Our customers make up and repair extension leads and machine cables on building sites, on farms and in workshops. We need our own rewirable 32 A four-pole industrial plug for them, sold without cable.

1. It must fit any IEC 60309-2 socket for 32 A, 3P+E, 400 V, earth at 6 h. The shroud is at most 57.3 mm outside, at least 49.7 mm inside and 45 mm deep. Three 6 mm pins and one 8 mm earth pin, all 45 mm long, stand 90 degrees apart on a 25 mm circle. The key, in line with the earth pin, is 6 mm wide, 4.4 mm high and 14.5 mm long from the mouth.
2. The hook on the socket's lid must hold the plug in. It catches opposite the key, 97 mm behind the shroud's mouth and 35 to 38 mm from the axis.
3. It carries 32 A continuously at 400 V, 50 Hz. Between poles we need 5.5 mm through air and 6.3 mm over surfaces. Plastics that hold live metal must pass the 850 °C glow wire.
4. It takes round four-core rubber cable 11.5 to 22 mm across, with cores of 2.5 to 6 mm², wired on site with an ordinary screwdriver.
5. A 100 N pull on the cable must not reach the terminals. The pins together must stand 150 N, pushed or pulled.
6. It works outdoors from -25 to 40 °C and is IP54 when plugged in.
7. The electrician closes it by hand. It must not open again without a tool.
8. Users handle it one-handed with wet gloves: at most 200 mm long, 90 mm across and 300 g.
9. We expect 100,000 a year, at a middle-of-the-market price.
10. We are a plastics moulder with a small metal-parts shop. Assembly is by hand, without glue, welding or rivets.

## Design

**What the socket fixes, and what is left**

The socket fixes the shroud, pins, key and hook face. The free problems are holding four pins apart, giving the electrician access to the terminals, closing and sealing the body, and gripping any cable from 11.5 to 22 mm. The load cases are 150 N on the pins, 37.5 N each, and 100 N on the cable. The installer's own hands add more: about 5 N m on the gland.

**Where to split the body**

Two half shells would open the wiring fully. But their seam runs down both sides of a body some 115 mm long, so about 230 mm of gasket must also meet the round seals at each end, and the halves need screws. I split the plug across its axis instead. A front body carries the shroud and pins, a one-piece grip screws onto it, and one O-ring seals the joint. With the grip off, every terminal is open from the side.

The diameter follows from the inside out. Terminal screws, delivered open, reach 24.4 mm from the axis. The front's spigot has a bore of 27.8 mm radius and a thread of 31.5 mm radius. The O-ring's bore is 32 mm, a lock sits at 34 to 36.8 mm, and the collar ends at 38.8 mm.

**Pins and terminals**

Each pin is one piece of nickel-plated brass with a 10.5 mm barrel behind it. A 6 mm pin has 28 mm², so it carries 32/28 = 1.1 A/mm². The core enters a 4.4 mm bore, 14 mm deep, and two M4 screws press on it. With the bore on centre, the screws would have 4.45 − 2.2 = 2.25 mm of thread. Moved 1.75 mm off centre, it leaves 4.0 mm. The screws close to a gap of 0.7 mm, so they also hold a 2.5 mm² core.

At 100,000 plugs a year the pins are turned from bar, then milled, drilled and tapped. The screws are cold headed with rolled threads.

**Keeping the poles apart**

A carrier of glass-filled, flame-retardant polyamide takes the barrels in four pockets. Barrels stand 17.7 − 10.5 = 7.2 mm apart, and the plate between two pocket mouths is 17.7 − 11 = 6.7 mm wide. Two hooks snap into windows in the spigot, so the insert needs no fastener.

When the pins are pushed, the barrels bear on the carrier's rear wall and its plate bears on a ledge in the grip. When they are pulled, the barrels bear on bosses behind the shroud's floor.

**Closing by hand, opening with a tool**

A single-start thread of 2.5 mm pitch would need about 3.6 turns. Three starts give a lead of 7.5 mm and close the body in about 1.2 turns. One start is thicker, so the thread enters one way only. A tooth on the flange then meets a rib in the collar.

The seal must not depend on where the thread stops, so the O-ring, 60 x 2 mm, works radially. Its space is 32 − 30.35 = 1.65 mm, a squeeze of about 17%.

A locking screw could be lost or forgotten. I use a sprung acetal slide that the flange presses back until its bolt springs 1.8 mm into a notch. The spring, of 0.35 mm wire, gives about 0.8 N/mm, so 2.6 N at rest and 4.4 N held back. A screwdriver reaches the slide through a window of 3.4 x 5.2 mm.

**Gripping cables from 11.5 to 22 mm**

A rubber sleeve that both seals and clamps would fill the space between the 37.5 mm tail and the cable. To go from 22.5 to 11.5 mm inside, it must shorten by 29%, or 9 mm on a 30 mm sleeve. The same rubber would carry the clamping force and relax under it.

So the two jobs are separate:

- **Clamp.** A polyamide collet stands on a hard seat in the tail. The gland nut's 50 degree cone bends six fingers onto the sheath in 6 mm of travel. A pull on the cable draws the fingers further into the cone. Splines stop the collet turning with the nut.
- **Seal.** A stepped EPDM grommet snaps into the seat's wall. Its lips of 18, 14.5 and 10.5 mm suit cables up to 22, 19 and 15.5 mm. The installer cuts off the steps that are too small.

**A grip for wet gloves**

A dimpled TPE pad is moulded onto the housing on the key's side, and a notched TPE sleeve onto the nut. The lug for the lid's hook stands opposite the key.

**What moulding asks of the shapes**

- **Front body.** Two side slides form the thread, O-ring groove and hook windows. A slot cores out the key.
- **Grip housing.** The bore narrows from both ends towards the seat, so the cores leave both ways. Unscrewing sleeves form the collar's thread and release the tail's. A 2.3 mm groove splits the collar, which would otherwise be a 7 mm lump.
- **Gland nut.** A hollow behind the cone leaves a wall of about 3.2 mm.
- **Collet.** It is moulded with its fingers open, in a straight pull.

Only the O-ring is bought.

**Order of assembly**

1. Load the pins into the carrier and start the screws from the side.
2. Roll the greased O-ring onto the front body, then snap the insert into it.
3. Drop the spring and then the slide into the grip.
4. Snap in the cable seal, put in the collet and start the nut.
5. Screw front and grip together until the slide locks.

The electrician tightens the gland last, so the cable can still turn in the grip while the body closes.

**Check against the brief**

1. **Socket fit:** met for pins and key, not yet shown for the shroud. It is 57.3 mm outside at its root and 49.7 mm inside at its floor, apart from corner radii under 1 mm, and draft only eases both. But these are the limits themselves, so before moulds are ordered both sizes must move off them by the moulding tolerance, and the outside also by polyamide's swelling. Pins and key are as given.
2. **Lid hook:** met. The lug's face lies 178.5 − 81.5 = 97 mm behind the mouth, and is flat from 34.1 to 39 mm from the axis.
3. **Electrical:** spacing met. With neighbouring barrels against their pockets' walls, 6.7 mm remains, through air and over the plate, against 5.5 and 6.3 mm. Temperature rise and glow wire are to be tested.
4. **Cable and cores:** size range met. The narrowest hard way is the open collet, at 22.5 mm, and its claws close to 9 mm. A 6 mm² flexible core, at most 3.9 mm thick, enters the 4.4 mm bore. The terminal screws' 1 mm slots take an ordinary screwdriver.
5. **Loads:** the pull on the pins is met, with under 2 MPa on the bosses and (75 x 17.6 − 37.5 x 12.5) x 6 / (41 x 3²) = 14 MPa in the floor across two pin holes; moist polyamide yields near 40 MPa. The push is to be tested: the plate outside a pocket sees 37.5 x 5.5 x 6 / (11.8 x 2²) = 26 MPa, but outside two of the pins the hooks' notches interrupt its edge, and the load must go round them. The cable pull is to be tested; I estimate 200 N of grip on the thinnest cable.
6. **Weather:** IP54 and the temperature range are to be tested.
7. **Closing and opening:** opening only with a tool is met for the body and missed for the gland nut. The nut still comes off by hand, which slackens the cable's clamp but leaves the terminals enclosed. A pull on the cable could then tear the earth core loose while the phases stay live, so before release the nut needs a catch that only a tool frees, which the model doesn't have yet. One notch like the body's won't do, as the cable decides where in its 6 mm, or three turns, the nut stops. We have to work out a ratchet that holds at any of those places, lets the nut be tightened by hand, yields to a screwdriver and can be moulded beside the tail's thread. The body's bolt lies 3.4 mm inside the nose, in a gap about 2 mm high, and the slide's slot lies behind its window. The effort of closing by hand is to be tested.
8. **Size and mass:** size met, at 178.5 mm long and 80.2 mm across, against 200 and 90 mm. Handling in wet gloves is to be tested. Mass missed: about 325 g against 300 g. The wide collar that houses the lock outside the seal is part of the price. Before moulds are ordered, would you accept the extra 25 g, or should we lay out the whole grip and front body afresh to save weight? A new collar and lock alone wouldn't do, as all that lies outside the collar's inner wall, with the flange's rim, is some 14 cm³ of polyamide, or 16 g.
9. **Volume and price:** the processes suit 100,000 a year; price not costed.
10. **Assembly:** met; no joint needs glue, welding or rivets.

Weak spots remain. The collet's fingers carry the nut's thrust as struts, and I estimate that they buckle near 8 N m; if a strong hand can reach that, they must be thickened. The O-ring needs its grease, or closing becomes stiff. The mould's split line crosses the O-ring's groove, so flash there must be kept down. The pin bores are not sealed, so an unplugged plug lying in water can let it in. That stays open: do you need it sealed unplugged too, with a seal round each pin?

design.py (build123d, millimetres) builds the pieces and their assembly, and ends with product, the parts list, where each made piece names the folder of its shop programs. Its other words: bodies: what moves as one, the first standing still; joins: how the copies of a body hold; joints: a tree, each at 0 in the pose drawn; after: joints that move first; stops: copies that meet at the end of a range; followers: pushed along until they touch; springs: their two ends; order: each copy with the way it comes from, and how far; show: about six seconds of the product at work; stands: false if it is held, hung or bolted down; comes_out: pulls right out; limbs: a latch, tab or flap that bends as part of its piece; yearly: how many are made in a year; spec: the ratings, loads, sizes and flows of such a product; tools: tool points with their payload.

FILE: design.py
"""Industrial cable plug, IEC 60309, 32 A, 3P+E, earth at 6 h. Its axis is z, and the key points to +x."""
from functools import cache
from math import cos, radians, sin, tan

from build123d import *


DRAFT = 0.5
SLOPE = tan(radians(DRAFT))
ON, UNDER = (Align.CENTER, Align.CENTER, Align.MIN), (Align.CENTER, Align.CENTER, Align.MAX)

# Mating face, IEC 60309-2, 32 A, 3P+E
SHROUD_R, SHROUD_BORE_R, SHROUD_L = 57.3 / 2, 49.7 / 2, 45
PIN_CIRCLE_R = 12.5
PHASE_D, EARTH_D = 6, 8
PIN_L, PIN_NOSE = 45, 0.8  # the nose's radius is this share of the pin's
POLES = (0, 90, 180, 270)  # earth first
KEY_W, KEY_L, KEY_X, KEY_HEEL = 6, 14.5, 33, 1.8
KEY_SLOT_W, KEY_SLOT_L = 2, 9.5  # cores out the key

# Front body; its origin is the flange's rear face
SEAM_Z, SEAM_GAP = 130.5, 0.2
RIM_Z = SEAM_Z - SEAM_GAP
FLANGE_R, FLANGE_T, FLANGE_RIM_T = 39.2, 3, 2.9
NOSE_X, NOSE_W = 40.2, 8
# A three-start thread 63 x 2.5 closes the housing in 1.2 turns. One start is thicker, so it enters one way only, timed to the stop tooth
SPIGOT_R, SPIGOT_PITCH, SPIGOT_STARTS, SPIGOT_L, SPIGOT_BORE_R = 31.5, 2.5, 3, 15, 27.8
SPIGOT_LEAD = SPIGOT_STARTS * SPIGOT_PITCH
TOOTH_W, TOOTH_T, TOOTH_H = 6, 1.7, 3  # it meets a rib in the collar's groove as the lock's notch reaches the bolt
BOSS_WALL, PIN_PLAY = 1.8, 0.1
# A ring 60 x 2 of 50 Shore A, fitted with silicone grease, seals radially in the collar's bore and is squeezed 17%
ORING_CORD, ORING_BORE_R, ORING_LAND_R, ORING_GROOVE_R = 2, 32, 31.7, 30.35
ORING_Z, ORING_GROOVE_W, ORING_LAND_L = -2.3, 2.6, 4.6

# Terminals; a pin's origin is the shoulder of its barrel
BARREL_Z, PIN_TIP = SEAM_Z - SPIGOT_L, SPIGOT_L + FLANGE_T + PIN_L
BARREL_R, BARREL_L, BARREL_FLAT = 5.25, 16.5, 4.45
CORE_D, CORE_DEPTH, CORE_X, CORE_MOUTH_D = 4.4, 14, -1.75, 5.2
SCREW_D, SCREW_PITCH, SCREW_L, SCREW_TIP, SCREW_TRAVEL = 4, 0.7, 9, 0.6, 3.7
HEAD_D, HEAD_H, DRIVE_W, DRIVE_DEPTH = 6, 2.4, 1, 1.2
SCREW_ZS = (-6, -12.5)

# Contact carrier; its origin is the plate's front face
PLATE_R, PLATE_T = 29.8, 2  # the plate passes the crests of the collar's thread
POCKET_R, POCKET_L, POCKET_WALL = BARREL_R + 0.25, BARREL_L + 0.15, 2
SCREW_WAY_W, SCREW_WAY_FLARE, BARRIER_L, BARRIER_W = 6.8, 1.8, 10, 11.8
FUNNEL_MOUTH_D, FUNNEL_D = 7, 4.6  # the funnel ends inside the countersink of the barrel's bore
HOOK_W, HOOK_T, HOOK_L, HOOK_TIP, HOOK_TAPER, HOOK_PLAY = 10, 1.1, 8.5, 2, 3, 0.2
HOOK_BACK, HOOK_BARB_R, HOOK_WINDOW_H = SPIGOT_BORE_R - 0.7, SPIGOT_BORE_R + 0.45, 1.8

# Grip housing and pad
SKIRT_Z, SKIRT_R, SKIRT_BORE_R = 35.5, 30.6, 27.3
GRIP_REAR, GRIP_FRONT = (29.2, 42), (31.6, 111)
COLLAR_R, COLLAR_Z = 38.8, 116.5
LEDGE_Z, LEDGE_R, COLLAR_THREAD_Z = BARREL_Z - PLATE_T - HOOK_PLAY, 27.9, SEAM_Z - ORING_LAND_L - 0.5
GROOVE_R, GROOVE_W, GROOVE_Z, GROOVE_END_Y, STOP_RIB_T = 34.3, 2.3, 116.7, 6, 2.5  # a groove cores out the collar
DRAIN_Y, DRAIN_W = 7.2, 1.8  # it drains at both ends, on the key's side, which hangs lowest in a socket
BULKHEAD_Z, BULKHEAD_T, BORE_R, FLARE_Z = 42, 3, 25.9, 98
TAIL_Z, TAIL_R, TAIL_PITCH, TAIL_BORE_R, TAIL_THREAD_L = 15.5, 22.5, 2, 18.75, 18  # M45 x 2
SEAT_Z, SEAT_T, SEAT_HOLE_R = 47.5, 2.5, 14.3  # the wall that bears the collet and holds the cable seal
LUG_W = 7.5
LUG_WEB, LUG_GROOVE_X = 2, -24.3
LUG = [(-30, 106), (-40, 87), (-40, 81.5), (-33, 81.5), (-29.5, 71)]
LUG_POCKET = [(-32.3, 98), (-38.3, 86.7), (-38.3, 83.2), (-32.3, 83.2)]
BLOCK_W, BLOCK_Z = 16, 102
BLOCK_WALL, BLOCK_FLOOR_X = 2.5, 30.3
RIDGE_X, RIDGE_R, RIDGE_Z, RIDGE_H = -5, 34.3, 118, 3
PANEL_DEPTH, PANEL_TOP = 0.7, 106.5
PANEL_EDGE = [(-33, 104.5), (-28, 103), (-22, 100), (-14, 91), (-8, 80.5), (0, 65.5)]
BORDER_DEPTH = 1
BORDER_EDGE = [(-5.5, 89), (0.5, 76), (7, 65.5), (14.5, 55.5), (23, 47.5), (32, 43.5)]
PAD_X, PAD_TOP = -1.3, 108  # the pad and the bore are round about this axis
PAD_FACE = [(30.3, 46), (31.8, 55), (31.3, 65), (30.2, 76), (29.3, 88), (30, 100), (31.7, 109)]
PAD_SEAT = [(28.6, 46), (29.2, 56), (28, 84), (28.2, 96), (30.1, 109)]
PAD_SIDE = [(-6, PAD_TOP), (-11, 105.5), (-11.5, 99), (-8, 91), (-4, 84.5)]
PAD_EDGE = [(-3, 93.5), (3.5, 81.5), (9.5, 71), (16.5, 61), (22.5, 54), (27.5, 49.5)]
DIMPLE_L, DIMPLE_W, DIMPLE_DEPTH = 1.5, 0.9, 0.3
PAD_DIMPLE_STEP, PAD_DIMPLE_RISE, PAD_DIMPLE_ROWS = 7.5, 1.5, 38  # degrees in a row, mm between rows

# Lock slide, sprung forward in a closed channel; its origin is on its back, level with the flange's rear face
SLIDE_X, SLIDE_W, SLIDE_T, SLIDE_L, SLIDE_PLAY, SLIDE_TRAVEL = 34, 6.6, 2.8, 5.5, 0.25, 2.2
BOLT_W, BOLT_L, NOTCH_PLAY = 5, 1.8, 0.4
LEG_T, LEG_L, BARB_L, BARB_H = 1.1, 9, 2, 0.6
CHANNEL_Z = SEAM_Z - SLIDE_L - LEG_L - SLIDE_TRAVEL
BLADE_W, BLADE_T, BLADE_Z, BLADE_WINDOW_L = 3.4, 1.2, -2, 5.2  # only a 3 mm screwdriver reaches the slide's slot
SPRING_D, SPRING_WIRE, SPRING_COILS, SPRING_FREE, SPRING_L = 2.8, 0.35, 11, 14.5, LEG_L + SLIDE_TRAVEL

# Gland nut and sleeve
NUT_L, NUT_RING_R, NUT_RING_L, NUT_RING_STEP = SKIRT_Z, 26.9, 2.2, 0.5
NUT_FLOOR_Z, NUT_THREAD_Z, NUT_HOLE_R, NUT_HOLE_L, CONE_ANGLE = 9.5, 26, 11.4, 2, 50  # the cone in its end closes the collet
NUT_TRAVEL = TAIL_Z - NUT_FLOOR_Z
NUT_RECESS = [(14, 0), (20.8, 0), (20.5, 5.4, 0.7)]  # cores out the end behind the cone
NUT_BACK = [(22, 0), (22.1, 0.9), (24, 2.5), (24.8, 10), (25.3, 20), (26.2, 26), (26.3, 29.3)]
SLEEVE_FACE = [(24.6, 0), (27.1, 14), (28.7, NUT_BACK[-1][1])]
NOTCHES, NOTCH_TIP, NOTCH_END, NOTCH_W = 6, (27.1, 26.5), (25.6, 6), 11
NUT_DIMPLE_STEP, NUT_DIMPLE_RISE, NUT_DIMPLE_ROWS, NUT_DIMPLE_Z = 5, 1.6, 12, 8
NUT_RIB, NUT_RIB_W = [(23.5, 10), (24.7, 10), (26, 20), (26.1, 26), (23.5, 26)], 2

# Collet; its origin is its rim, which stands on the seat, and its fingers point back into the nut's cone
COLLET_R, COLLET_T, COLLET_RING_L = 18.6, 2, 7
SPLINE_R, SPLINE_W, SPLINE_PLAY = 19.5, 3.2, 0.2  # one between each two fingers runs in a groove of the tail
FINGERS, FINGER_ROOT_W, FINGER_TIP_W, SLOT_R = 6, 10, 4.4, 1.2
KNEE, CLAW, CLAW_RAMP = (18.2, 39.7), (11.25, 41), 1.3  # the claws stand 22.5 apart, and close to 9
FINGER_NECK = (14.7, 39)  # the fingers thicken inward towards the knee, so that the nut's thrust doesn't buckle them
COLLET_BORE = [(COLLET_R - COLLET_T, 0), (COLLET_R - COLLET_T - 0.1, COLLET_RING_L), (*FINGER_NECK, 1.5), CLAW]
COLLET_L = CLAW[1] + 0.5 + CLAW_RAMP

# Cable seal, a stepped grommet; its origin is the seat's rear face
SEAL_T, SEAL_FLANGE_R, SEAL_BARB_R, SEAL_BORE_R, SEAL_SQUEEZE = 2, 16.3, 15.8, 11.6, 0.35
SEAL_LIP_RS, SEAL_LIP_T, SEAL_STEP, SEAL_STEP_Z = (9, 7.25, 5.25), 1.2, 3, 4.8  # for cables to 22, 19 and 15.5; smaller steps are cut off
SEAL_LIPS = [(r, SEAL_STEP_Z + k * SEAL_STEP + along) for k, r in enumerate(SEAL_LIP_RS) for along in (0, SEAL_LIP_T)]


def section(*corners):
    """A closed outline; a corner's third number rounds it."""
    with BuildSketch() as outline:
        Polygon(*[corner[:2] for corner in corners], align=None)
        for x, y, radius in (corner for corner in corners if len(corner) == 3):
            fillet(outline.vertices().sort_by_distance((x, y))[0], radius)
    return outline.sketch


def turned(*corners, x=0):
    """The solid of an outline (radius, z) about the upright axis at x."""
    with BuildPart() as solid:
        with BuildSketch(Plane.XZ):
            add(section(*corners))
        revolve(axis=Axis.Z)
    return Pos(X=x) * solid.part


def zone(curves, corners):
    """A region of the grip's side view (x, z), drawn right through along y."""
    with BuildPart() as prism:
        with BuildSketch(Plane.XZ):
            with BuildLine():
                for curve in curves:
                    Spline(*curve)
                for before, after in zip(curves, curves[1:]):
                    Line(before[-1], after[0])
                Polyline(curves[-1][-1], *corners, curves[0][0])
            make_face()
        extrude(amount=COLLAR_R, both=True)
    return prism.part


def dimple():
    """Sinks one lozenge into the face z = 0."""
    with BuildPart() as punch:
        with BuildSketch(Plane.XY.offset(DIMPLE_DEPTH)) as mouth:
            Polygon((DIMPLE_L, 0), (0, DIMPLE_W), (-DIMPLE_L, 0), (0, -DIMPLE_W), align=None)
        loft([mouth.sketch.face(), Vertex(0, 0, -DIMPLE_DEPTH)])
    return punch.part


def dimple_places(profile, zs, step, x=0):
    """Places and bearings of staggered rows of dimples round a profile (radius, z)."""
    for row, z in enumerate(zs):
        point = profile.intersect(Axis((0, z, 0), (1, 0, 0))).vertex().center()
        along = profile.tangent_at(point)
        on_face = Plane((point.X, 0, z), (0, 1, 0), (along.Y, 0, -along.X)).location
        for k in range(round(360 / step)):
            angle = (k + row % 2 / 2) * step
            yield Pos(X=x) * Rot(Z=angle) * on_face, angle


def hook_window():
    """The opening in the spigot that a hook of the carrier snaps into."""
    with BuildPart() as window:
        with Locations(((SPIGOT_R + SPIGOT_BORE_R) / 2, 0, HOOK_L - HOOK_PLAY - SPIGOT_L)):
            Box(5, HOOK_W + 0.4, HOOK_WINDOW_H, align=ON)
    return window.part


def make_front_body():
    mouth, taper = FLANGE_T + SHROUD_L, SHROUD_L * SLOPE
    groove_rear, groove_front = ORING_Z - ORING_GROOVE_W / 2, ORING_Z + ORING_GROOVE_W / 2
    with BuildPart() as body:
        # spigot with the O-ring's groove, flange, shroud and floor
        add(turned((0, 0), (SPIGOT_BORE_R - SPIGOT_L * SLOPE, 0, 0.8), (SPIGOT_BORE_R, -SPIGOT_L, 0.4), (SPIGOT_R - 0.8, -SPIGOT_L),
                   (SPIGOT_R, 0.8 - SPIGOT_L), (SPIGOT_R, -ORING_LAND_L), (ORING_LAND_R, 0.3 - ORING_LAND_L), (ORING_LAND_R, groove_rear),
                   (ORING_GROOVE_R, groove_rear, 0.3), (ORING_GROOVE_R, groove_front, 0.3), (ORING_LAND_R, groove_front), (ORING_LAND_R, 0),
                   (FLANGE_R, 0, 0.4), (FLANGE_R, FLANGE_RIM_T, 0.6), (SHROUD_R, FLANGE_T, 0.8),
                   (SHROUD_R - taper, mouth, 0.7), (SHROUD_BORE_R + 2 * taper, mouth, 0.5), (SHROUD_BORE_R, FLANGE_T, 0.6), (0, FLANGE_T)))
        for length, less in ((KEY_L - KEY_HEEL, 0), (KEY_L, 0.3)):  # key, with a step at its heel
            with BuildSketch(Plane.XY.offset(mouth)):
                half = KEY_W / 2 - less
                add(section((SHROUD_R - 2, -half), (KEY_X - less, 0.1 - half, 1.2), (KEY_X - less, half - 0.1, 1.2), (SHROUD_R - 2, half)))
            extrude(amount=length, dir=(0, 0, -1))
        with BuildSketch(Plane.YZ.offset(SHROUD_R)), Locations((0, mouth - KEY_L / 2)):
            SlotOverall(KEY_SLOT_L, KEY_SLOT_W, rotation=90)
        extrude(amount=KEY_X - SHROUD_R, taper=-1, mode=Mode.SUBTRACT)
        with BuildSketch():  # nose over the lock's notch
            add(section((FLANGE_R - 3, -NOSE_W), (NOSE_X, -NOSE_W / 2, 4), (NOSE_X, NOSE_W / 2, 4), (FLANGE_R - 3, NOSE_W)))
        extrude(amount=FLANGE_RIM_T)
        with Locations((SLIDE_X - NOTCH_PLAY, 0, 0)):
            Box(NOSE_X, BOLT_W + 2 * NOTCH_PLAY, BOLT_L + SLIDE_PLAY, align=(Align.MIN, Align.CENTER, Align.MIN), mode=Mode.SUBTRACT)
        with Locations((0, GROOVE_R + GROOVE_W / 2 - 0.05, 0)):  # stop tooth
            Box(TOOTH_W, TOOTH_T, TOOTH_H, align=UNDER)
        for angle in POLES:  # bosses that guide the pins and stop their barrels
            bore = (PHASE_D if angle else EARTH_D) / 2 + PIN_PLAY
            with PolarLocations(PIN_CIRCLE_R, 1, angle):
                Cone(bore + BOSS_WALL, bore + BOSS_WALL + 2 * SPIGOT_L * SLOPE, SPIGOT_L, align=UNDER)
                with Locations((0, 0, FLANGE_T)):
                    Cone(bore + (SPIGOT_L + FLANGE_T) * SLOPE, bore, SPIGOT_L + FLANGE_T, align=UNDER, mode=Mode.SUBTRACT)
        with PolarLocations(0, 2):
            add(hook_window(), mode=Mode.SUBTRACT)
    return body.part


def make_pin(diameter):
    r, sink = diameter / 2, (CORE_MOUTH_D - CORE_D) / 2
    with BuildPart() as pin:
        add(turned((0, -BARREL_L), (BARREL_R - 0.4, -BARREL_L), (BARREL_R, 0.4 - BARREL_L), (BARREL_R, -0.2), (BARREL_R - 0.2, 0),
                   (r, 0), (r, PIN_TIP, PIN_NOSE * r), (0, PIN_TIP)))
        with Locations((BARREL_FLAT, 0, 0)):
            Box(BARREL_R, 2 * BARREL_R, BARREL_L, align=(Align.MIN, Align.CENTER, Align.MAX), mode=Mode.SUBTRACT)
        point = CORE_D / 2 / tan(radians(59))  # the wire's bore lies off centre, which leaves more thread
        add(turned((0, -BARREL_L), (CORE_MOUTH_D / 2, -BARREL_L), (CORE_D / 2, sink - BARREL_L), (CORE_D / 2, CORE_DEPTH - BARREL_L),
                   (0, CORE_DEPTH + point - BARREL_L), x=CORE_X), mode=Mode.SUBTRACT)
        with Locations(Plane.YZ.offset(BARREL_FLAT)), Locations(*[(0, z) for z in SCREW_ZS]):
            Hole(SCREW_D / 2, BARREL_FLAT - CORE_X)
    return pin.part


def make_phase_pin():
    return make_pin(PHASE_D)


def make_earth_pin():
    return make_pin(EARTH_D)


def make_terminal_screw():
    r = SCREW_D / 2
    with BuildPart() as screw:
        add(turned((0, -SCREW_L), (r - SCREW_TIP, -SCREW_L), (r, SCREW_TIP - SCREW_L), (r, 0, 0.2), (HEAD_D / 2, 0, 0.2), (HEAD_D / 2, HEAD_H, 0.5), (0, HEAD_H)))
        with Locations((0, 0, HEAD_H)):
            Box(HEAD_D, DRIVE_W, 2 * DRIVE_DEPTH, mode=Mode.SUBTRACT)
    return screw.part


def screw_way():
    """The open side of a terminal's pocket, where the screws stand."""
    with BuildPart() as way:
        for z, start, width in ((-PLATE_T, BARREL_FLAT - 0.2, SCREW_WAY_W), (-POCKET_L - POCKET_WALL, BARREL_FLAT - 1.15, SCREW_WAY_W + SCREW_WAY_FLARE)):
            with BuildSketch(Plane.XY.offset(z)), Locations((PIN_CIRCLE_R + start, 0)):
                Rectangle(BARRIER_L, width, align=(Align.MIN, Align.CENTER))
        loft()
    return way.part


def make_contact_carrier():
    rear, top = -POCKET_L - POCKET_WALL, HOOK_L + HOOK_TIP
    with BuildPart() as carrier:
        Cylinder(PLATE_R, PLATE_T, align=UNDER)
        with PolarLocations(HOOK_BACK, 2):
            Box(5, HOOK_W + 2, 2 * PLATE_T, align=(Align.MIN, Align.CENTER, Align.CENTER), mode=Mode.SUBTRACT)
        with BuildSketch(Plane.XY.offset(-PLATE_T)), PolarLocations(PIN_CIRCLE_R, len(POLES)):  # pockets with their barriers
            Circle(POCKET_R + POCKET_WALL)
            Rectangle(BARRIER_L, BARRIER_W, align=(Align.MIN, Align.CENTER))
        extrude(amount=-rear - PLATE_T, dir=(0, 0, -1), taper=1)
        with BuildSketch(), PolarLocations(PIN_CIRCLE_R, len(POLES)):
            Circle(POCKET_R)
            with Locations((BARREL_FLAT + 0.17, 0)):
                Rectangle(2, 2 * POCKET_R, align=(Align.MIN, Align.CENTER), mode=Mode.SUBTRACT)
        extrude(amount=POCKET_L, dir=(0, 0, -1), taper=DRAFT, mode=Mode.SUBTRACT)
        with PolarLocations(0, len(POLES)):
            add(screw_way(), mode=Mode.SUBTRACT)
            with Locations((PIN_CIRCLE_R + CORE_X, 0, rear)):  # funnels for the cores
                Cone(FUNNEL_MOUTH_D / 2, FUNNEL_D / 2, POCKET_WALL, align=ON, mode=Mode.SUBTRACT)
        with BuildPart():  # hooks
            with BuildSketch(Plane.XZ):
                Polygon((HOOK_BACK - HOOK_T, 0), (HOOK_BACK, 0), (HOOK_BACK + 0.1, HOOK_L), (PLATE_R, HOOK_L), (PLATE_R, top),
                        (HOOK_BACK - HOOK_T + 0.15, top), align=None)
                mirror(about=Plane.YZ)
            extrude(amount=HOOK_W, both=True)
            with BuildSketch():
                Rectangle(2 * PLATE_R, HOOK_W)
            extrude(amount=top, taper=HOOK_TAPER, mode=Mode.INTERSECT)
            add(turned((0, 0), (HOOK_BARB_R, 0), (HOOK_BARB_R, HOOK_L + 0.5), (HOOK_BACK + 0.3, top), (0, top)), mode=Mode.INTERSECT)  # round barbs with their ramps
    return carrier.part


def pad_zone():
    return zone([PAD_SIDE, PAD_EDGE], [(COLLAR_R, PAD_EDGE[-1][1]), (COLLAR_R, PAD_TOP)])


def lock_block():
    with BuildPart() as block:
        with BuildSketch(Plane.XZ):
            add(section((BORE_R - 2, BLOCK_Z), (COLLAR_R + 1, BLOCK_Z), (COLLAR_R + 1, COLLAR_Z + 3), (BORE_R - 2, COLLAR_Z + 3)))
        extrude(amount=BLOCK_W / 2, both=True, taper=1)
        add(turned((0, BLOCK_Z - 0.3), (COLLAR_R - 0.5, BLOCK_Z - 0.3, 1.8), (COLLAR_R - 0.45, COLLAR_Z + 3), (0, COLLAR_Z + 3)), mode=Mode.INTERSECT)
    return block.part


def pad_seat():
    return turned((0, PAD_SEAT[0][1]), *PAD_SEAT, (0, PAD_SEAT[-1][1]), x=PAD_X)


@cache
def grip_form():
    """The grip housing's outside, still solid."""
    def sunk(depth):
        return turned((0, GRIP_REAR[1]), (GRIP_REAR[0] - depth, GRIP_REAR[1]), (GRIP_FRONT[0] - depth, GRIP_FRONT[1]), (0, GRIP_FRONT[1]))

    panel = zone([PANEL_EDGE], [(1.5, 86), (1.5, PANEL_TOP), (PANEL_EDGE[0][0], PANEL_TOP)])
    border = zone([BORDER_EDGE], [(BORDER_EDGE[-1][0], 98), (-5, 98)])
    with BuildPart() as form:
        # skirt, grip and collar; then the sunken panel, the pad's border and its bed
        add(turned((0, SKIRT_Z), (SKIRT_R + 0.3, SKIRT_Z, 1.2), (*GRIP_REAR, 3), (*GRIP_FRONT, 5),
                   (COLLAR_R - 0.4, COLLAR_Z - 0.5, 3), (COLLAR_R, RIM_Z, 0.4), (0, RIM_Z)))
        add(panel - sunk(PANEL_DEPTH), mode=Mode.SUBTRACT)
        add(border - sunk(BORDER_DEPTH), mode=Mode.SUBTRACT)
        add(pad_zone() - pad_seat(), mode=Mode.SUBTRACT)
        add(lock_block())
        with Locations((RIDGE_X, 0, RIDGE_Z)):  # ridge on the collar
            Cylinder(RIDGE_R, RIDGE_H, align=ON)
        with BuildSketch(Plane.XZ):  # lug for the hook of the socket's lid
            add(section(LUG[0], (*LUG[1], 2), (*LUG[2], 1), (*LUG[3], 1.5), LUG[4]))
        extrude(amount=LUG_W / 2, both=True, taper=1)
        with BuildSketch(Plane.XZ.offset(LUG_WEB / 2)):
            add(section(*[(*corner, 0.5) for corner in LUG_POCKET]))
        pocket = extrude(amount=LUG_W / 2, mode=Mode.SUBTRACT)
        mirror(pocket, about=Plane.XZ, mode=Mode.SUBTRACT)
    return form.part


def wiring_room():
    """The grip's inside up to the ledge; all of it passes the crests of the collar's thread."""
    floor = BULKHEAD_Z + BULKHEAD_T
    with BuildPart() as room:
        add(turned((0, floor), (BORE_R, floor, 1.5), (BORE_R + 0.8, LEDGE_Z), (0, LEDGE_Z), x=PAD_X))
        add(turned((0, FLARE_Z), (BORE_R - 1, FLARE_Z), (LEDGE_R, LEDGE_Z), (0, LEDGE_Z)))
        with Locations((LUG_GROOVE_X, 0, LEDGE_Z)):  # cores out the wall behind the lug
            Cone(LUG_W / 2 + 1, LUG_W / 2 + 1.3, LEDGE_Z - LUG[1][1], align=UNDER)
    return room.part


def collar_hollows():
    """The groove between the collar's two walls, and the lock slide's channel."""
    with BuildPart() as hollows:
        with BuildSketch(Plane.XY.offset(RIM_Z)):
            Circle(GROOVE_R + GROOVE_W)
            Circle(GROOVE_R, mode=Mode.SUBTRACT)
            with Locations((GROOVE_R, 0)):
                Rectangle(3 * GROOVE_W, 2 * GROOVE_END_Y, mode=Mode.SUBTRACT)
            with Locations((TOOTH_W / 2, GROOVE_R)):  # the rib that stops the flange's tooth
                Rectangle(STOP_RIB_T, 3 * GROOVE_W, align=(Align.MIN, Align.CENTER), mode=Mode.SUBTRACT)
        extrude(amount=RIM_Z - GROOVE_Z, dir=(0, 0, -1), taper=DRAFT)
        with BuildSketch(Plane.XY.offset(RIM_Z)), Locations((SLIDE_X + SLIDE_T / 2, 0)):
            Rectangle(SLIDE_T + 2 * SLIDE_PLAY, SLIDE_W + 2 * SLIDE_PLAY)
        extrude(amount=RIM_Z - CHANNEL_Z, dir=(0, 0, -1), taper=DRAFT)
    return hollows.part


def make_grip_housing():
    tail_mouth_r, cup_r, cup_top = TAIL_BORE_R + (SEAT_Z - TAIL_Z) * SLOPE, TAIL_BORE_R + SEAT_T, SEAT_Z + SEAT_T
    outward_from = (Align.MIN, Align.CENTER, Align.MIN)
    with BuildPart() as housing:
        add(grip_form())
        # the skirt's recess for the nut, and the wiring room
        add(turned((0, SKIRT_Z), (SKIRT_BORE_R, SKIRT_Z), (SKIRT_BORE_R - 0.1, BULKHEAD_Z, 0.4), (0, BULKHEAD_Z)), mode=Mode.SUBTRACT)
        add(wiring_room(), mode=Mode.SUBTRACT)
        # the collar's ledge and thread, and the O-ring's bore with its lead-in
        add(turned((0, LEDGE_Z), (SPIGOT_R, LEDGE_Z), (SPIGOT_R, COLLAR_THREAD_Z), (ORING_BORE_R, COLLAR_THREAD_Z + 0.4), (ORING_BORE_R, RIM_Z - 1.1),
                   (ORING_BORE_R + 0.5, RIM_Z), (0, RIM_Z)), mode=Mode.SUBTRACT)
        # the tail, with the collet's seat and the grooves for its splines
        with Locations((0, 0, BULKHEAD_Z)):
            Cylinder(TAIL_BORE_R + 1, BULKHEAD_T, align=ON, mode=Mode.SUBTRACT)
        add(turned((tail_mouth_r + 0.4, TAIL_Z), (TAIL_R - 1, TAIL_Z), (TAIL_R, TAIL_Z + 1), (TAIL_R, TAIL_Z + TAIL_THREAD_L), (TAIL_R + 0.15, BULKHEAD_Z),
                   (cup_r + 0.2, BULKHEAD_Z), (cup_r, cup_top, 1.5), (SEAT_HOLE_R, cup_top, 0.3), (SEAT_HOLE_R, SEAT_Z, 0.3),
                   (TAIL_BORE_R, SEAT_Z), (tail_mouth_r, TAIL_Z + 0.6)))
        with BuildSketch(Plane.XY.offset(SEAT_Z)), PolarLocations(SPLINE_R, FINGERS, 180 / FINGERS):
            Rectangle(4 * SPLINE_PLAY, SPLINE_W + 2 * SPLINE_PLAY)
            Rectangle(2, SPLINE_W + 2 * SPLINE_PLAY, align=(Align.MAX, Align.CENTER))
        extrude(amount=SEAT_Z - TAIL_Z, dir=(0, 0, -1), taper=-DRAFT, mode=Mode.SUBTRACT)
        add(collar_hollows(), mode=Mode.SUBTRACT)
        with Locations((SLIDE_X + 0.5, 0, GROOVE_Z)), GridLocations(0, 2 * DRAIN_Y, 1, 2):
            Box(8, DRAIN_W, DRAIN_W, align=outward_from, mode=Mode.SUBTRACT)
        with Locations((SLIDE_X - SLIDE_PLAY, 0, CHANNEL_Z)), GridLocations(0, SLIDE_W + 2 * BARB_H, 1, 2):  # windows for the slide's barbs; they drain its channel
            Box(8, 2 * BARB_H, SLIDE_TRAVEL + BARB_L, align=outward_from, mode=Mode.SUBTRACT)
        with Locations((SLIDE_X + 1, 0, SEAM_Z + BLADE_Z - BLADE_WINDOW_L)):  # window for the screwdriver
            Box(8, BLADE_W, BLADE_WINDOW_L, align=outward_from, mode=Mode.SUBTRACT)
        with BuildSketch(Plane.YZ.offset(BLOCK_FLOOR_X)), Locations((0, (BLOCK_Z + CHANNEL_Z) / 2)):  # cores out the block
            RectangleRounded(BLOCK_W - 2 * BLOCK_WALL, CHANNEL_Z - BLOCK_Z - 2 * BLOCK_WALL, 1)
        extrude(amount=10, taper=-1, mode=Mode.SUBTRACT)
    return housing.part


def make_grip_pad():
    region = pad_zone() - lock_block()
    with BuildPart() as pad:
        with BuildSketch(Plane.XZ):
            with BuildLine():
                face = Spline(*PAD_FACE)
                Polyline(PAD_FACE[0], *PAD_SEAT, PAD_FACE[-1])
            make_face()
        add(Pos(X=PAD_X) * Rot(Z=180) * revolve(axis=Axis.Z, mode=Mode.PRIVATE))
        add(region, mode=Mode.INTERSECT)
        rows = [PAD_TOP - PAD_DIMPLE_RISE * (k + 1) for k in range(PAD_DIMPLE_ROWS)]
        rim = [edge @ (k / 60) for edge in pad.faces().sort_by(SortBy.AREA)[-1].edges() for k in range(61)]
        clear = lambda at: region.is_inside(at) and min((at - point).length for point in rim) > 1.3
        with Locations(*[at for at, _ in dimple_places(face.edge(), rows, PAD_DIMPLE_STEP, PAD_X) if clear(at.position)]):
            add(dimple(), mode=Mode.SUBTRACT)
    return pad.part


def make_lock_slide():
    half, end = SLIDE_W / 2, -SLIDE_L - LEG_L
    with BuildPart() as slide:
        with BuildSketch(Plane.YZ):  # bolt, head, and two legs whose square barbs keep it in the channel
            add(section((0, BOLT_L), (BOLT_W / 2, BOLT_L, 0.3), (BOLT_W / 2, -0.5), (half, -0.5), (half, end + BARB_L), (half + BARB_H, end + BARB_L),
                        (half + BARB_H, end + BARB_L - 0.5), (half - 0.1, end), (half - LEG_T, end), (half - LEG_T, -SLIDE_L, 0.7), (0, -SLIDE_L)))
            mirror(about=Plane.YZ)
        extrude(amount=SLIDE_T, taper=DRAFT)
        with BuildSketch(Plane.YZ.offset(SLIDE_T)), Locations((0, BLADE_Z)):  # slot for the screwdriver
            Rectangle(BLADE_W, BLADE_T, align=(Align.CENTER, Align.MAX))
        extrude(amount=SLIDE_T - 1, dir=(-1, 0, 0), taper=2, mode=Mode.SUBTRACT)
    return slide.part


def make_lock_spring():
    with BuildPart() as spring:
        Cylinder(SPRING_D / 2, SPRING_L, align=ON)
        Cylinder(SPRING_D / 2 - SPRING_WIRE, SPRING_L, align=ON, mode=Mode.SUBTRACT)
    return spring.part


def nut_form():
    """The gland nut's outside, still solid, with the ribs that key the sleeve."""
    front, neck = NUT_BACK[-1][1], NUT_RING_R - NUT_RING_STEP
    with BuildPart() as form:
        add(turned((0, 0), *NUT_BACK, (NUT_RING_R, front), (NUT_RING_R - 0.05, front + NUT_RING_L, 0.3), (neck, front + NUT_RING_L),
                   (neck - 0.1, NUT_L, 0.5), (0, NUT_L)))
        with BuildPart(mode=Mode.PRIVATE) as rib:
            with BuildSketch(Plane.XZ):
                Polygon(*NUT_RIB, align=None)
            extrude(amount=NUT_RIB_W / 2, both=True)
        with PolarLocations(0, NOTCHES):
            add(rib.part)
    return form.part


def nut_bore():
    """The cable's way, the cone that closes the collet, and the thread."""
    cone_r = NUT_HOLE_R + (NUT_FLOOR_Z - NUT_HOLE_L) * tan(radians(CONE_ANGLE))
    return turned((0, 0), (NUT_HOLE_R + 1, 0), (NUT_HOLE_R, 1), (NUT_HOLE_R, NUT_HOLE_L), (cone_r, NUT_FLOOR_Z), (TAIL_R, NUT_FLOOR_Z, 0.6),
                  (TAIL_R, NUT_THREAD_Z), (TAIL_R + 1.3, NUT_THREAD_Z + 3), (TAIL_R + 1.5, NUT_L), (0, NUT_L))


def make_gland_nut():
    with BuildPart() as nut:
        add(nut_form())
        add(nut_bore(), mode=Mode.SUBTRACT)
        add(turned(*NUT_RECESS), mode=Mode.SUBTRACT)
    return nut.part


def make_nut_sleeve():
    first = 180 / NOTCHES  # the V-shaped notches lie between the ribs of the nut
    with BuildPart() as sleeve:
        with BuildSketch(Plane.XZ) as outline:
            with BuildLine():
                face = ThreePointArc(*SLEEVE_FACE)
                Polyline(SLEEVE_FACE[0], (TAIL_R - 1, 0), (TAIL_R - 1, SLEEVE_FACE[-1][1]), SLEEVE_FACE[-1])
            make_face()
            fillet(outline.vertices().sort_by(Axis.X)[-1], 0.8)
            fillet(outline.vertices().sort_by_distance(SLEEVE_FACE[0])[0], 2.5)
        add(Rot(Z=first) * revolve(axis=Axis.Z, mode=Mode.PRIVATE))
        add(nut_form(), mode=Mode.SUBTRACT)
        lean = Vector(NOTCH_TIP[0] - NOTCH_END[0], 0, NOTCH_TIP[1] - NOTCH_END[1])
        with BuildPart(mode=Mode.PRIVATE) as notch:
            with BuildSketch(Plane((NOTCH_END[0], 0, NOTCH_END[1]), (0, 1, 0), (lean.Z, 0, -lean.X))):
                add(section((-NOTCH_W / 2, -2), (NOTCH_W / 2, -2), (0, lean.length + 1, 0.4)))
            extrude(amount=3)
        with PolarLocations(0, NOTCHES, first):
            add(notch.part, mode=Mode.SUBTRACT)
        rows = [NUT_DIMPLE_Z + NUT_DIMPLE_RISE * k for k in range(NUT_DIMPLE_ROWS)]
        clear = lambda at, angle: radians(abs(angle % (2 * first) - first)) * NOTCH_TIP[0] > 1.8 + NOTCH_W / 2 * (NOTCH_TIP[1] - at.position.Z) / lean.Z
        with Locations(*[at for at, angle in dimple_places(face.edge(), rows, NUT_DIMPLE_STEP) if clear(at, angle)]):
            add(dimple(), mode=Mode.SUBTRACT)
    return sleeve.part


def finger_comb():
    """What the slots leave of the collet: its ring and the tapered fingers."""
    root, tip, foot, top = FINGER_ROOT_W / 2, FINGER_TIP_W / 2, COLLET_RING_L - SLOT_R, COLLET_L + 0.5
    with BuildPart() as finger:
        with BuildSketch(Plane.YZ):
            add(section((0, 0), (root + SLOT_R, 0), (root + SLOT_R, foot), (root, foot, SLOT_R), (tip, top), (0, top)))
            mirror(about=Plane.YZ)
        extrude(amount=COLLET_R + 1)
    with BuildPart() as comb:
        Cylinder(COLLET_R + 3, foot, align=ON)
        with PolarLocations(0, FINGERS):
            add(finger.part)
    return comb.part


def make_collet():
    with BuildPart() as collet:
        add(turned(*COLLET_BORE, (CLAW[0], COLLET_L - CLAW_RAMP), (CLAW[0] + CLAW_RAMP, COLLET_L), (*KNEE, 0.6), (COLLET_R, 0)))
        add(finger_comb(), mode=Mode.INTERSECT)
        with BuildSketch(), PolarLocations(SPLINE_R, FINGERS, 180 / FINGERS):
            Rectangle(SPLINE_R - COLLET_R + 0.6, SPLINE_W, align=(Align.MAX, Align.CENTER))
        extrude(amount=COLLET_RING_L - SLOT_R, taper=DRAFT)
    return collet.part


def make_cable_seal():
    barb, neck = SEAT_T - SEAL_SQUEEZE, SEAT_HOLE_R + SEAL_SQUEEZE
    steps = [(r + SEAL_LIP_T, min(z + along, SEAL_LIPS[-1][1])) for r, z in SEAL_LIPS[::2] for along in (0, SEAL_STEP)]
    with BuildPart() as seal:
        # flange, groove for the seat's wall, barb, and three lips that stretch round the cable
        add(turned((SEAL_BORE_R + 1, -SEAL_T), (SEAL_FLANGE_R, -SEAL_T, 0.5), (SEAL_FLANGE_R, 0), (neck, 0), (neck, barb), (SEAL_BARB_R, barb),
                   (SEAL_BARB_R, barb + 0.8), (SEAL_BORE_R + 1.5, SEAL_STEP_Z), *steps, *SEAL_LIPS[::-1], (SEAL_BORE_R, barb), (SEAL_BORE_R, 1 - SEAL_T)))
    return seal.part


def make_o_ring():
    with BuildPart() as ring:
        Torus((ORING_GROOVE_R + ORING_BORE_R) / 2, ORING_CORD / 2)  # as squeezed in its groove, but still round in section
    return ring.part


SPRING_X = SLIDE_X + SLIDE_T / 2
SCREW_X = PIN_CIRCLE_R + CORE_X + CORE_D / 2 + SCREW_L  # delivered open
TERMINALS = [(angle, BARREL_Z + z) for angle in POLES for z in SCREW_ZS]

if __name__ == "__main__":
    phase_pin, screw = make_phase_pin(), make_terminal_screw()
    assembly = Compound(children=[
        Location() * make_grip_housing(),  # Grip housing-1
        Location() * make_grip_pad(),  # Grip pad-1
        Pos(SLIDE_X, 0, SEAM_Z) * make_lock_slide(),  # Lock slide-1
        Pos(SPRING_X, 0, CHANNEL_Z) * make_lock_spring(),  # Lock spring-1
        Pos(Z=SEAM_Z) * make_front_body(),  # Front body-1
        Pos(Z=SEAM_Z + ORING_Z) * make_o_ring(),  # O-ring-1
        Pos(Z=BARREL_Z) * make_contact_carrier(),  # Contact carrier-1
        Pos(PIN_CIRCLE_R, 0, BARREL_Z) * make_earth_pin(),  # Earth pin-1
        *[Rot(Z=angle) * Pos(PIN_CIRCLE_R, 0, BARREL_Z) * phase_pin for angle in POLES[1:]],  # Phase pin
        *[Rot(Z=angle) * Pos(SCREW_X, 0, z) * Rot(Y=90) * screw for angle, z in TERMINALS],  # Terminal screw
        Pos(Z=SEAT_Z) * Rot(X=180) * make_collet(),  # Collet-1
        Pos(Z=SEAT_Z) * make_cable_seal(),  # Cable seal-1
        Location() * make_gland_nut(),  # Gland nut-1
        Location() * make_nut_sleeve(),  # Nut sleeve-1
    ])

SCREWS = [f"Terminal screw-{k + 1}" for k in range(len(TERMINALS))]
PINS = ["Earth pin-1", "Phase pin-1", "Phase pin-2", "Phase pin-3"]
UP, DOWN = [0, 0, 1], [0, 0, -1]
GLAND_TURN = 360 * NUT_TRAVEL / TAIL_PITCH
SCREW_RANGE = [-360 * (SCREW_D + 0.3) / SCREW_PITCH, 360 * SCREW_TRAVEL / SCREW_PITCH]
OPEN_TURN = 360 * (SPIGOT_L + 3) / SPIGOT_LEAD  # the thread lets go half way; the rest lifts the front clear


def outward(angle, radius=1, z=0):
    return [round(radius * cos(radians(angle)), 6), round(radius * sin(radians(angle)), 6), z]


def thread(male, radius, pitch, start, end, starts=1):
    return [{"male": male, "d": 2 * radius, "pitch": pitch, "starts": starts, "from": [0, 0, start], "to": [0, 0, end]}]


def finger_limb(k):
    angle = k * 360 / FINGERS
    box = (Rot(Z=-angle) * Pos(CLAW[0] - 1) * Box(COLLET_R - CLAW[0] + 1.2, FINGER_ROOT_W, 1, align=(Align.MIN, Align.CENTER, Align.MIN))).bounding_box()
    return {"name": f"finger {k + 1}", "of": "Collet-1", "box": [[box.min.X, box.min.Y, COLLET_RING_L], [box.max.X, box.max.Y, COLLET_L + 1]],
            "at": outward(angle, COLLET_R - COLLET_T / 2, SEAT_Z - COLLET_RING_L), "axis": outward(angle + 90), "range": [0, 12]}


def leg_limb(side):
    ys = sorted((side * 1, side * SLIDE_W))
    return {"name": "left leg" if side < 0 else "right leg", "of": "Lock slide-1", "box": [[-1, ys[0], -SLIDE_L - LEG_L - 1], [SLIDE_T + 1, ys[1], -SLIDE_L - 0.7]],
            "at": [SPRING_X, side * (SLIDE_W - LEG_T) / 2, SEAM_Z - SLIDE_L - 0.7], "axis": [-side, 0, 0], "range": [0, 4.5]}


THREADS = {
    "Front body": thread(True, SPIGOT_R, SPIGOT_PITCH, -SPIGOT_L, -ORING_LAND_L, SPIGOT_STARTS),
    "Grip housing": thread(False, SPIGOT_R, SPIGOT_PITCH, COLLAR_THREAD_Z, LEDGE_Z, SPIGOT_STARTS) + thread(True, TAIL_R, TAIL_PITCH, TAIL_Z, TAIL_Z + TAIL_THREAD_L),
    "Gland nut": thread(False, TAIL_R, TAIL_PITCH, NUT_THREAD_Z, NUT_FLOOR_Z + 0.6),
    "Terminal screw": thread(True, SCREW_D / 2, SCREW_PITCH, -SCREW_L, -SCREW_PITCH),
    "Pin": [{"male": False, "d": SCREW_D, "pitch": SCREW_PITCH, "from": [BARREL_FLAT, 0, z], "to": [CORE_X + CORE_D / 2, 0, z]} for z in SCREW_ZS],
}
FINGER_LIMBS, LEG_LIMBS = [finger_limb(k) for k in range(FINGERS)], [leg_limb(-1), leg_limb(1)]

product = {
    "name": "CEE plug 32 A, 3P+E, 400 V",
    "yearly": 100000,
    "pieces": {
        "Grip housing": {"folder": "grip_housing", "material": "PA6 V0", "finish": "#5e7a7e plastic", "threads": THREADS["Grip housing"]},
        "Grip pad": {"folder": "grip_pad", "material": "TPE", "finish": "#5a767a plastic"},
        "Lock slide": {"folder": "lock_slide", "material": "acetal (POM)", "finish": "#2a3436 plastic"},
        "Lock spring": {"folder": "lock_spring", "material": "stainless steel 304", "finish": "stainless steel"},
        "Front body": {"folder": "front_body", "material": "PA6 V0", "finish": "#ccd6cf plastic", "threads": THREADS["Front body"]},
        "O-ring": {"bought": "ORING 60x2", "material": "rubber NBR"},
        "Contact carrier": {"folder": "contact_carrier", "material": "PA6-GF30 V0", "finish": "black plastic"},
        "Earth pin": {"folder": "earth_pin", "material": "brass C360", "finish": "nickel", "threads": THREADS["Pin"]},
        "Phase pin": {"folder": "phase_pin", "material": "brass C360", "finish": "nickel", "threads": THREADS["Pin"]},
        "Terminal screw": {"folder": "terminal_screw", "material": "bolt steel 23MnB4", "finish": "zinc steel", "threads": THREADS["Terminal screw"]},
        "Collet": {"folder": "collet", "material": "PA6", "finish": "light grey plastic"},
        "Cable seal": {"folder": "cable_seal", "material": "rubber EPDM", "finish": "black rubber"},
        "Gland nut": {"folder": "gland_nut", "material": "PA6", "finish": "black plastic", "threads": THREADS["Gland nut"]},
        "Nut sleeve": {"folder": "nut_sleeve", "material": "TPE", "finish": "#172b2c plastic"},
    },
    "bodies": {
        "grip": ["Grip housing-1", "Grip pad-1", "Lock spring-1", "Cable seal-1", "Collet-1"],
        "slide": ["Lock slide-1"],
        "front": ["Front body-1", "O-ring-1", "Contact carrier-1", *PINS],
        "nut": ["Gland nut-1", "Nut sleeve-1"],
        **{f"screw {k + 1}": [name] for k, name in enumerate(SCREWS)},
    },
    "joins": [
        ["Grip pad-1", "Grip housing-1", "overmould"],
        ["Nut sleeve-1", "Gland nut-1", "overmould"],
        ["Contact carrier-1", "Front body-1", "snap"],
        ["Cable seal-1", "Grip housing-1", "snap"],
        ["O-ring-1", "Front body-1", "press"],  # it is rolled on and holds by its stretch
    ],
    "joints": [
        {"name": "lock", "type": "slide", "on": "grip", "moves": "slide", "at": [SPRING_X, 0, SEAM_Z - SLIDE_L / 2], "axis": DOWN, "range": [0, SLIDE_TRAVEL]},
        # in closing, the flange presses the bolt back until it springs into the notch
        {"name": "open", "type": "screw", "on": "grip", "moves": "front", "at": [0, 0, SEAM_Z], "axis": UP, "pitch": SPIGOT_LEAD,
         "range": [0, OPEN_TURN], "after": {"lock": SLIDE_TRAVEL}, "comes_out": True},
        {"name": "gland", "type": "screw", "on": "grip", "moves": "nut", "at": [0, 0, TAIL_Z], "axis": UP, "pitch": TAIL_PITCH,
         "range": [-360 * (NUT_THREAD_Z - TAIL_Z + 1) / TAIL_PITCH, GLAND_TURN], "comes_out": True},
        *[{"name": f"terminal {k + 1}", "type": "screw", "on": "front", "moves": f"screw {k + 1}", "at": outward(angle, SCREW_X, z),
           "axis": outward(angle + 180), "pitch": SCREW_PITCH, "range": SCREW_RANGE, "after": {"open": OPEN_TURN}, "comes_out": True}
          for k, (angle, z) in enumerate(TERMINALS)],
    ],
    "springs": [{"copy": "Lock spring-1", "from": ["grip", [SPRING_X, 0, CHANNEL_Z]], "to": ["slide", [SPRING_X, 0, CHANNEL_Z + SPRING_L]]}],
    "limbs": FINGER_LIMBS + LEG_LIMBS,  # each bends all along its length
    "followers": [{"joint": limb["name"], "between": [limb["name"], "Gland nut-1"], "toward": -1} for limb in FINGER_LIMBS],
    "stops": [
        {"joint": "lock", "at": 0, "between": ["left leg", "Grip housing-1"]},  # barbs on their windows' ends
        {"joint": "lock", "at": SLIDE_TRAVEL, "between": ["left leg", "Grip housing-1"]},  # legs on the channel's floor
        {"joint": "open", "at": 0, "between": ["Front body-1", "Grip housing-1"]},  # tooth on rib
        {"joint": "gland", "at": GLAND_TURN, "between": ["Gland nut-1", "Grip housing-1"]},  # when empty; a cable stops the nut sooner
    ],
    "order": [
        {"put": ["Grip housing-1"]},
        {"put": ["Grip pad-1"], "from": [1, 0, 0], "travel": 55},  # moulded in place, as is the nut's sleeve
        {"put": ["Lock spring-1"], "from": UP, "travel": 20},
        {"put": ["Lock slide-1"], "from": UP, "travel": 20},
        {"put": ["Cable seal-1"], "from": DOWN, "travel": 50},
        {"put": ["Collet-1"], "from": DOWN, "travel": 35},
        {"group": "nut", "steps": [{"put": ["Gland nut-1"]}, {"put": ["Nut sleeve-1"], "from": DOWN, "travel": 30}]},
        {"put": ["@nut"], "from": DOWN, "travel": 36},
        {"group": "insert", "steps": [
            {"put": ["Contact carrier-1"]},
            {"put": PINS, "from": UP, "travel": 30},
            *[{"put": SCREWS[2 * k:2 * k + 2], "from": outward(angle), "travel": 18} for k, angle in enumerate(POLES)]]},
        {"group": "front", "steps": [
            {"put": ["Front body-1"]},
            {"put": ["O-ring-1"], "from": DOWN, "travel": 15},
            {"put": ["@insert"], "from": DOWN, "travel": 65}]},
        {"put": ["@front"], "from": UP, "travel": 35},  # screwed in, as are the nut and the terminal screws
    ],
    "show": [
        {"move": {"lock": SLIDE_TRAVEL}, "seconds": 0.6},
        {"move": {"open": OPEN_TURN}, "seconds": 1.8},
        {"move": {"open": 0}, "seconds": 1.8},
        {"move": {"lock": 0}, "seconds": 0.6},
        {"move": {"gland": GLAND_TURN}, "seconds": 1.6},
    ],
    "stands": False,
    "spec": {"mates": [["Front body-1", "CEE 32 4 plug"]], "swap": {"pull": DOWN, "grip": "Grip housing-1", "live": False, "tools": False},
             "volts": 400, "amps": 32, "hz": 50, "ka": 10, "watts_lost": 2, "ip": 54, "size": [80, 78, 178.5], "grams": 325,
             "use": "held, outdoor, wet", "celsius": [-25, 40],
             "loads": [{"on": "Gland nut-1", "newtons": 100, "way": DOWN},
                       *[{"on": "Collet-1", "newtons": 100 / FINGERS, "way": DOWN, "at": outward(k * 360 / FINGERS, CLAW[0], SEAT_Z - CLAW[1])} for k in range(FINGERS)],
                       *[{"on": pin, "newtons": 150 / len(PINS), "way": DOWN} for pin in PINS]]},
}
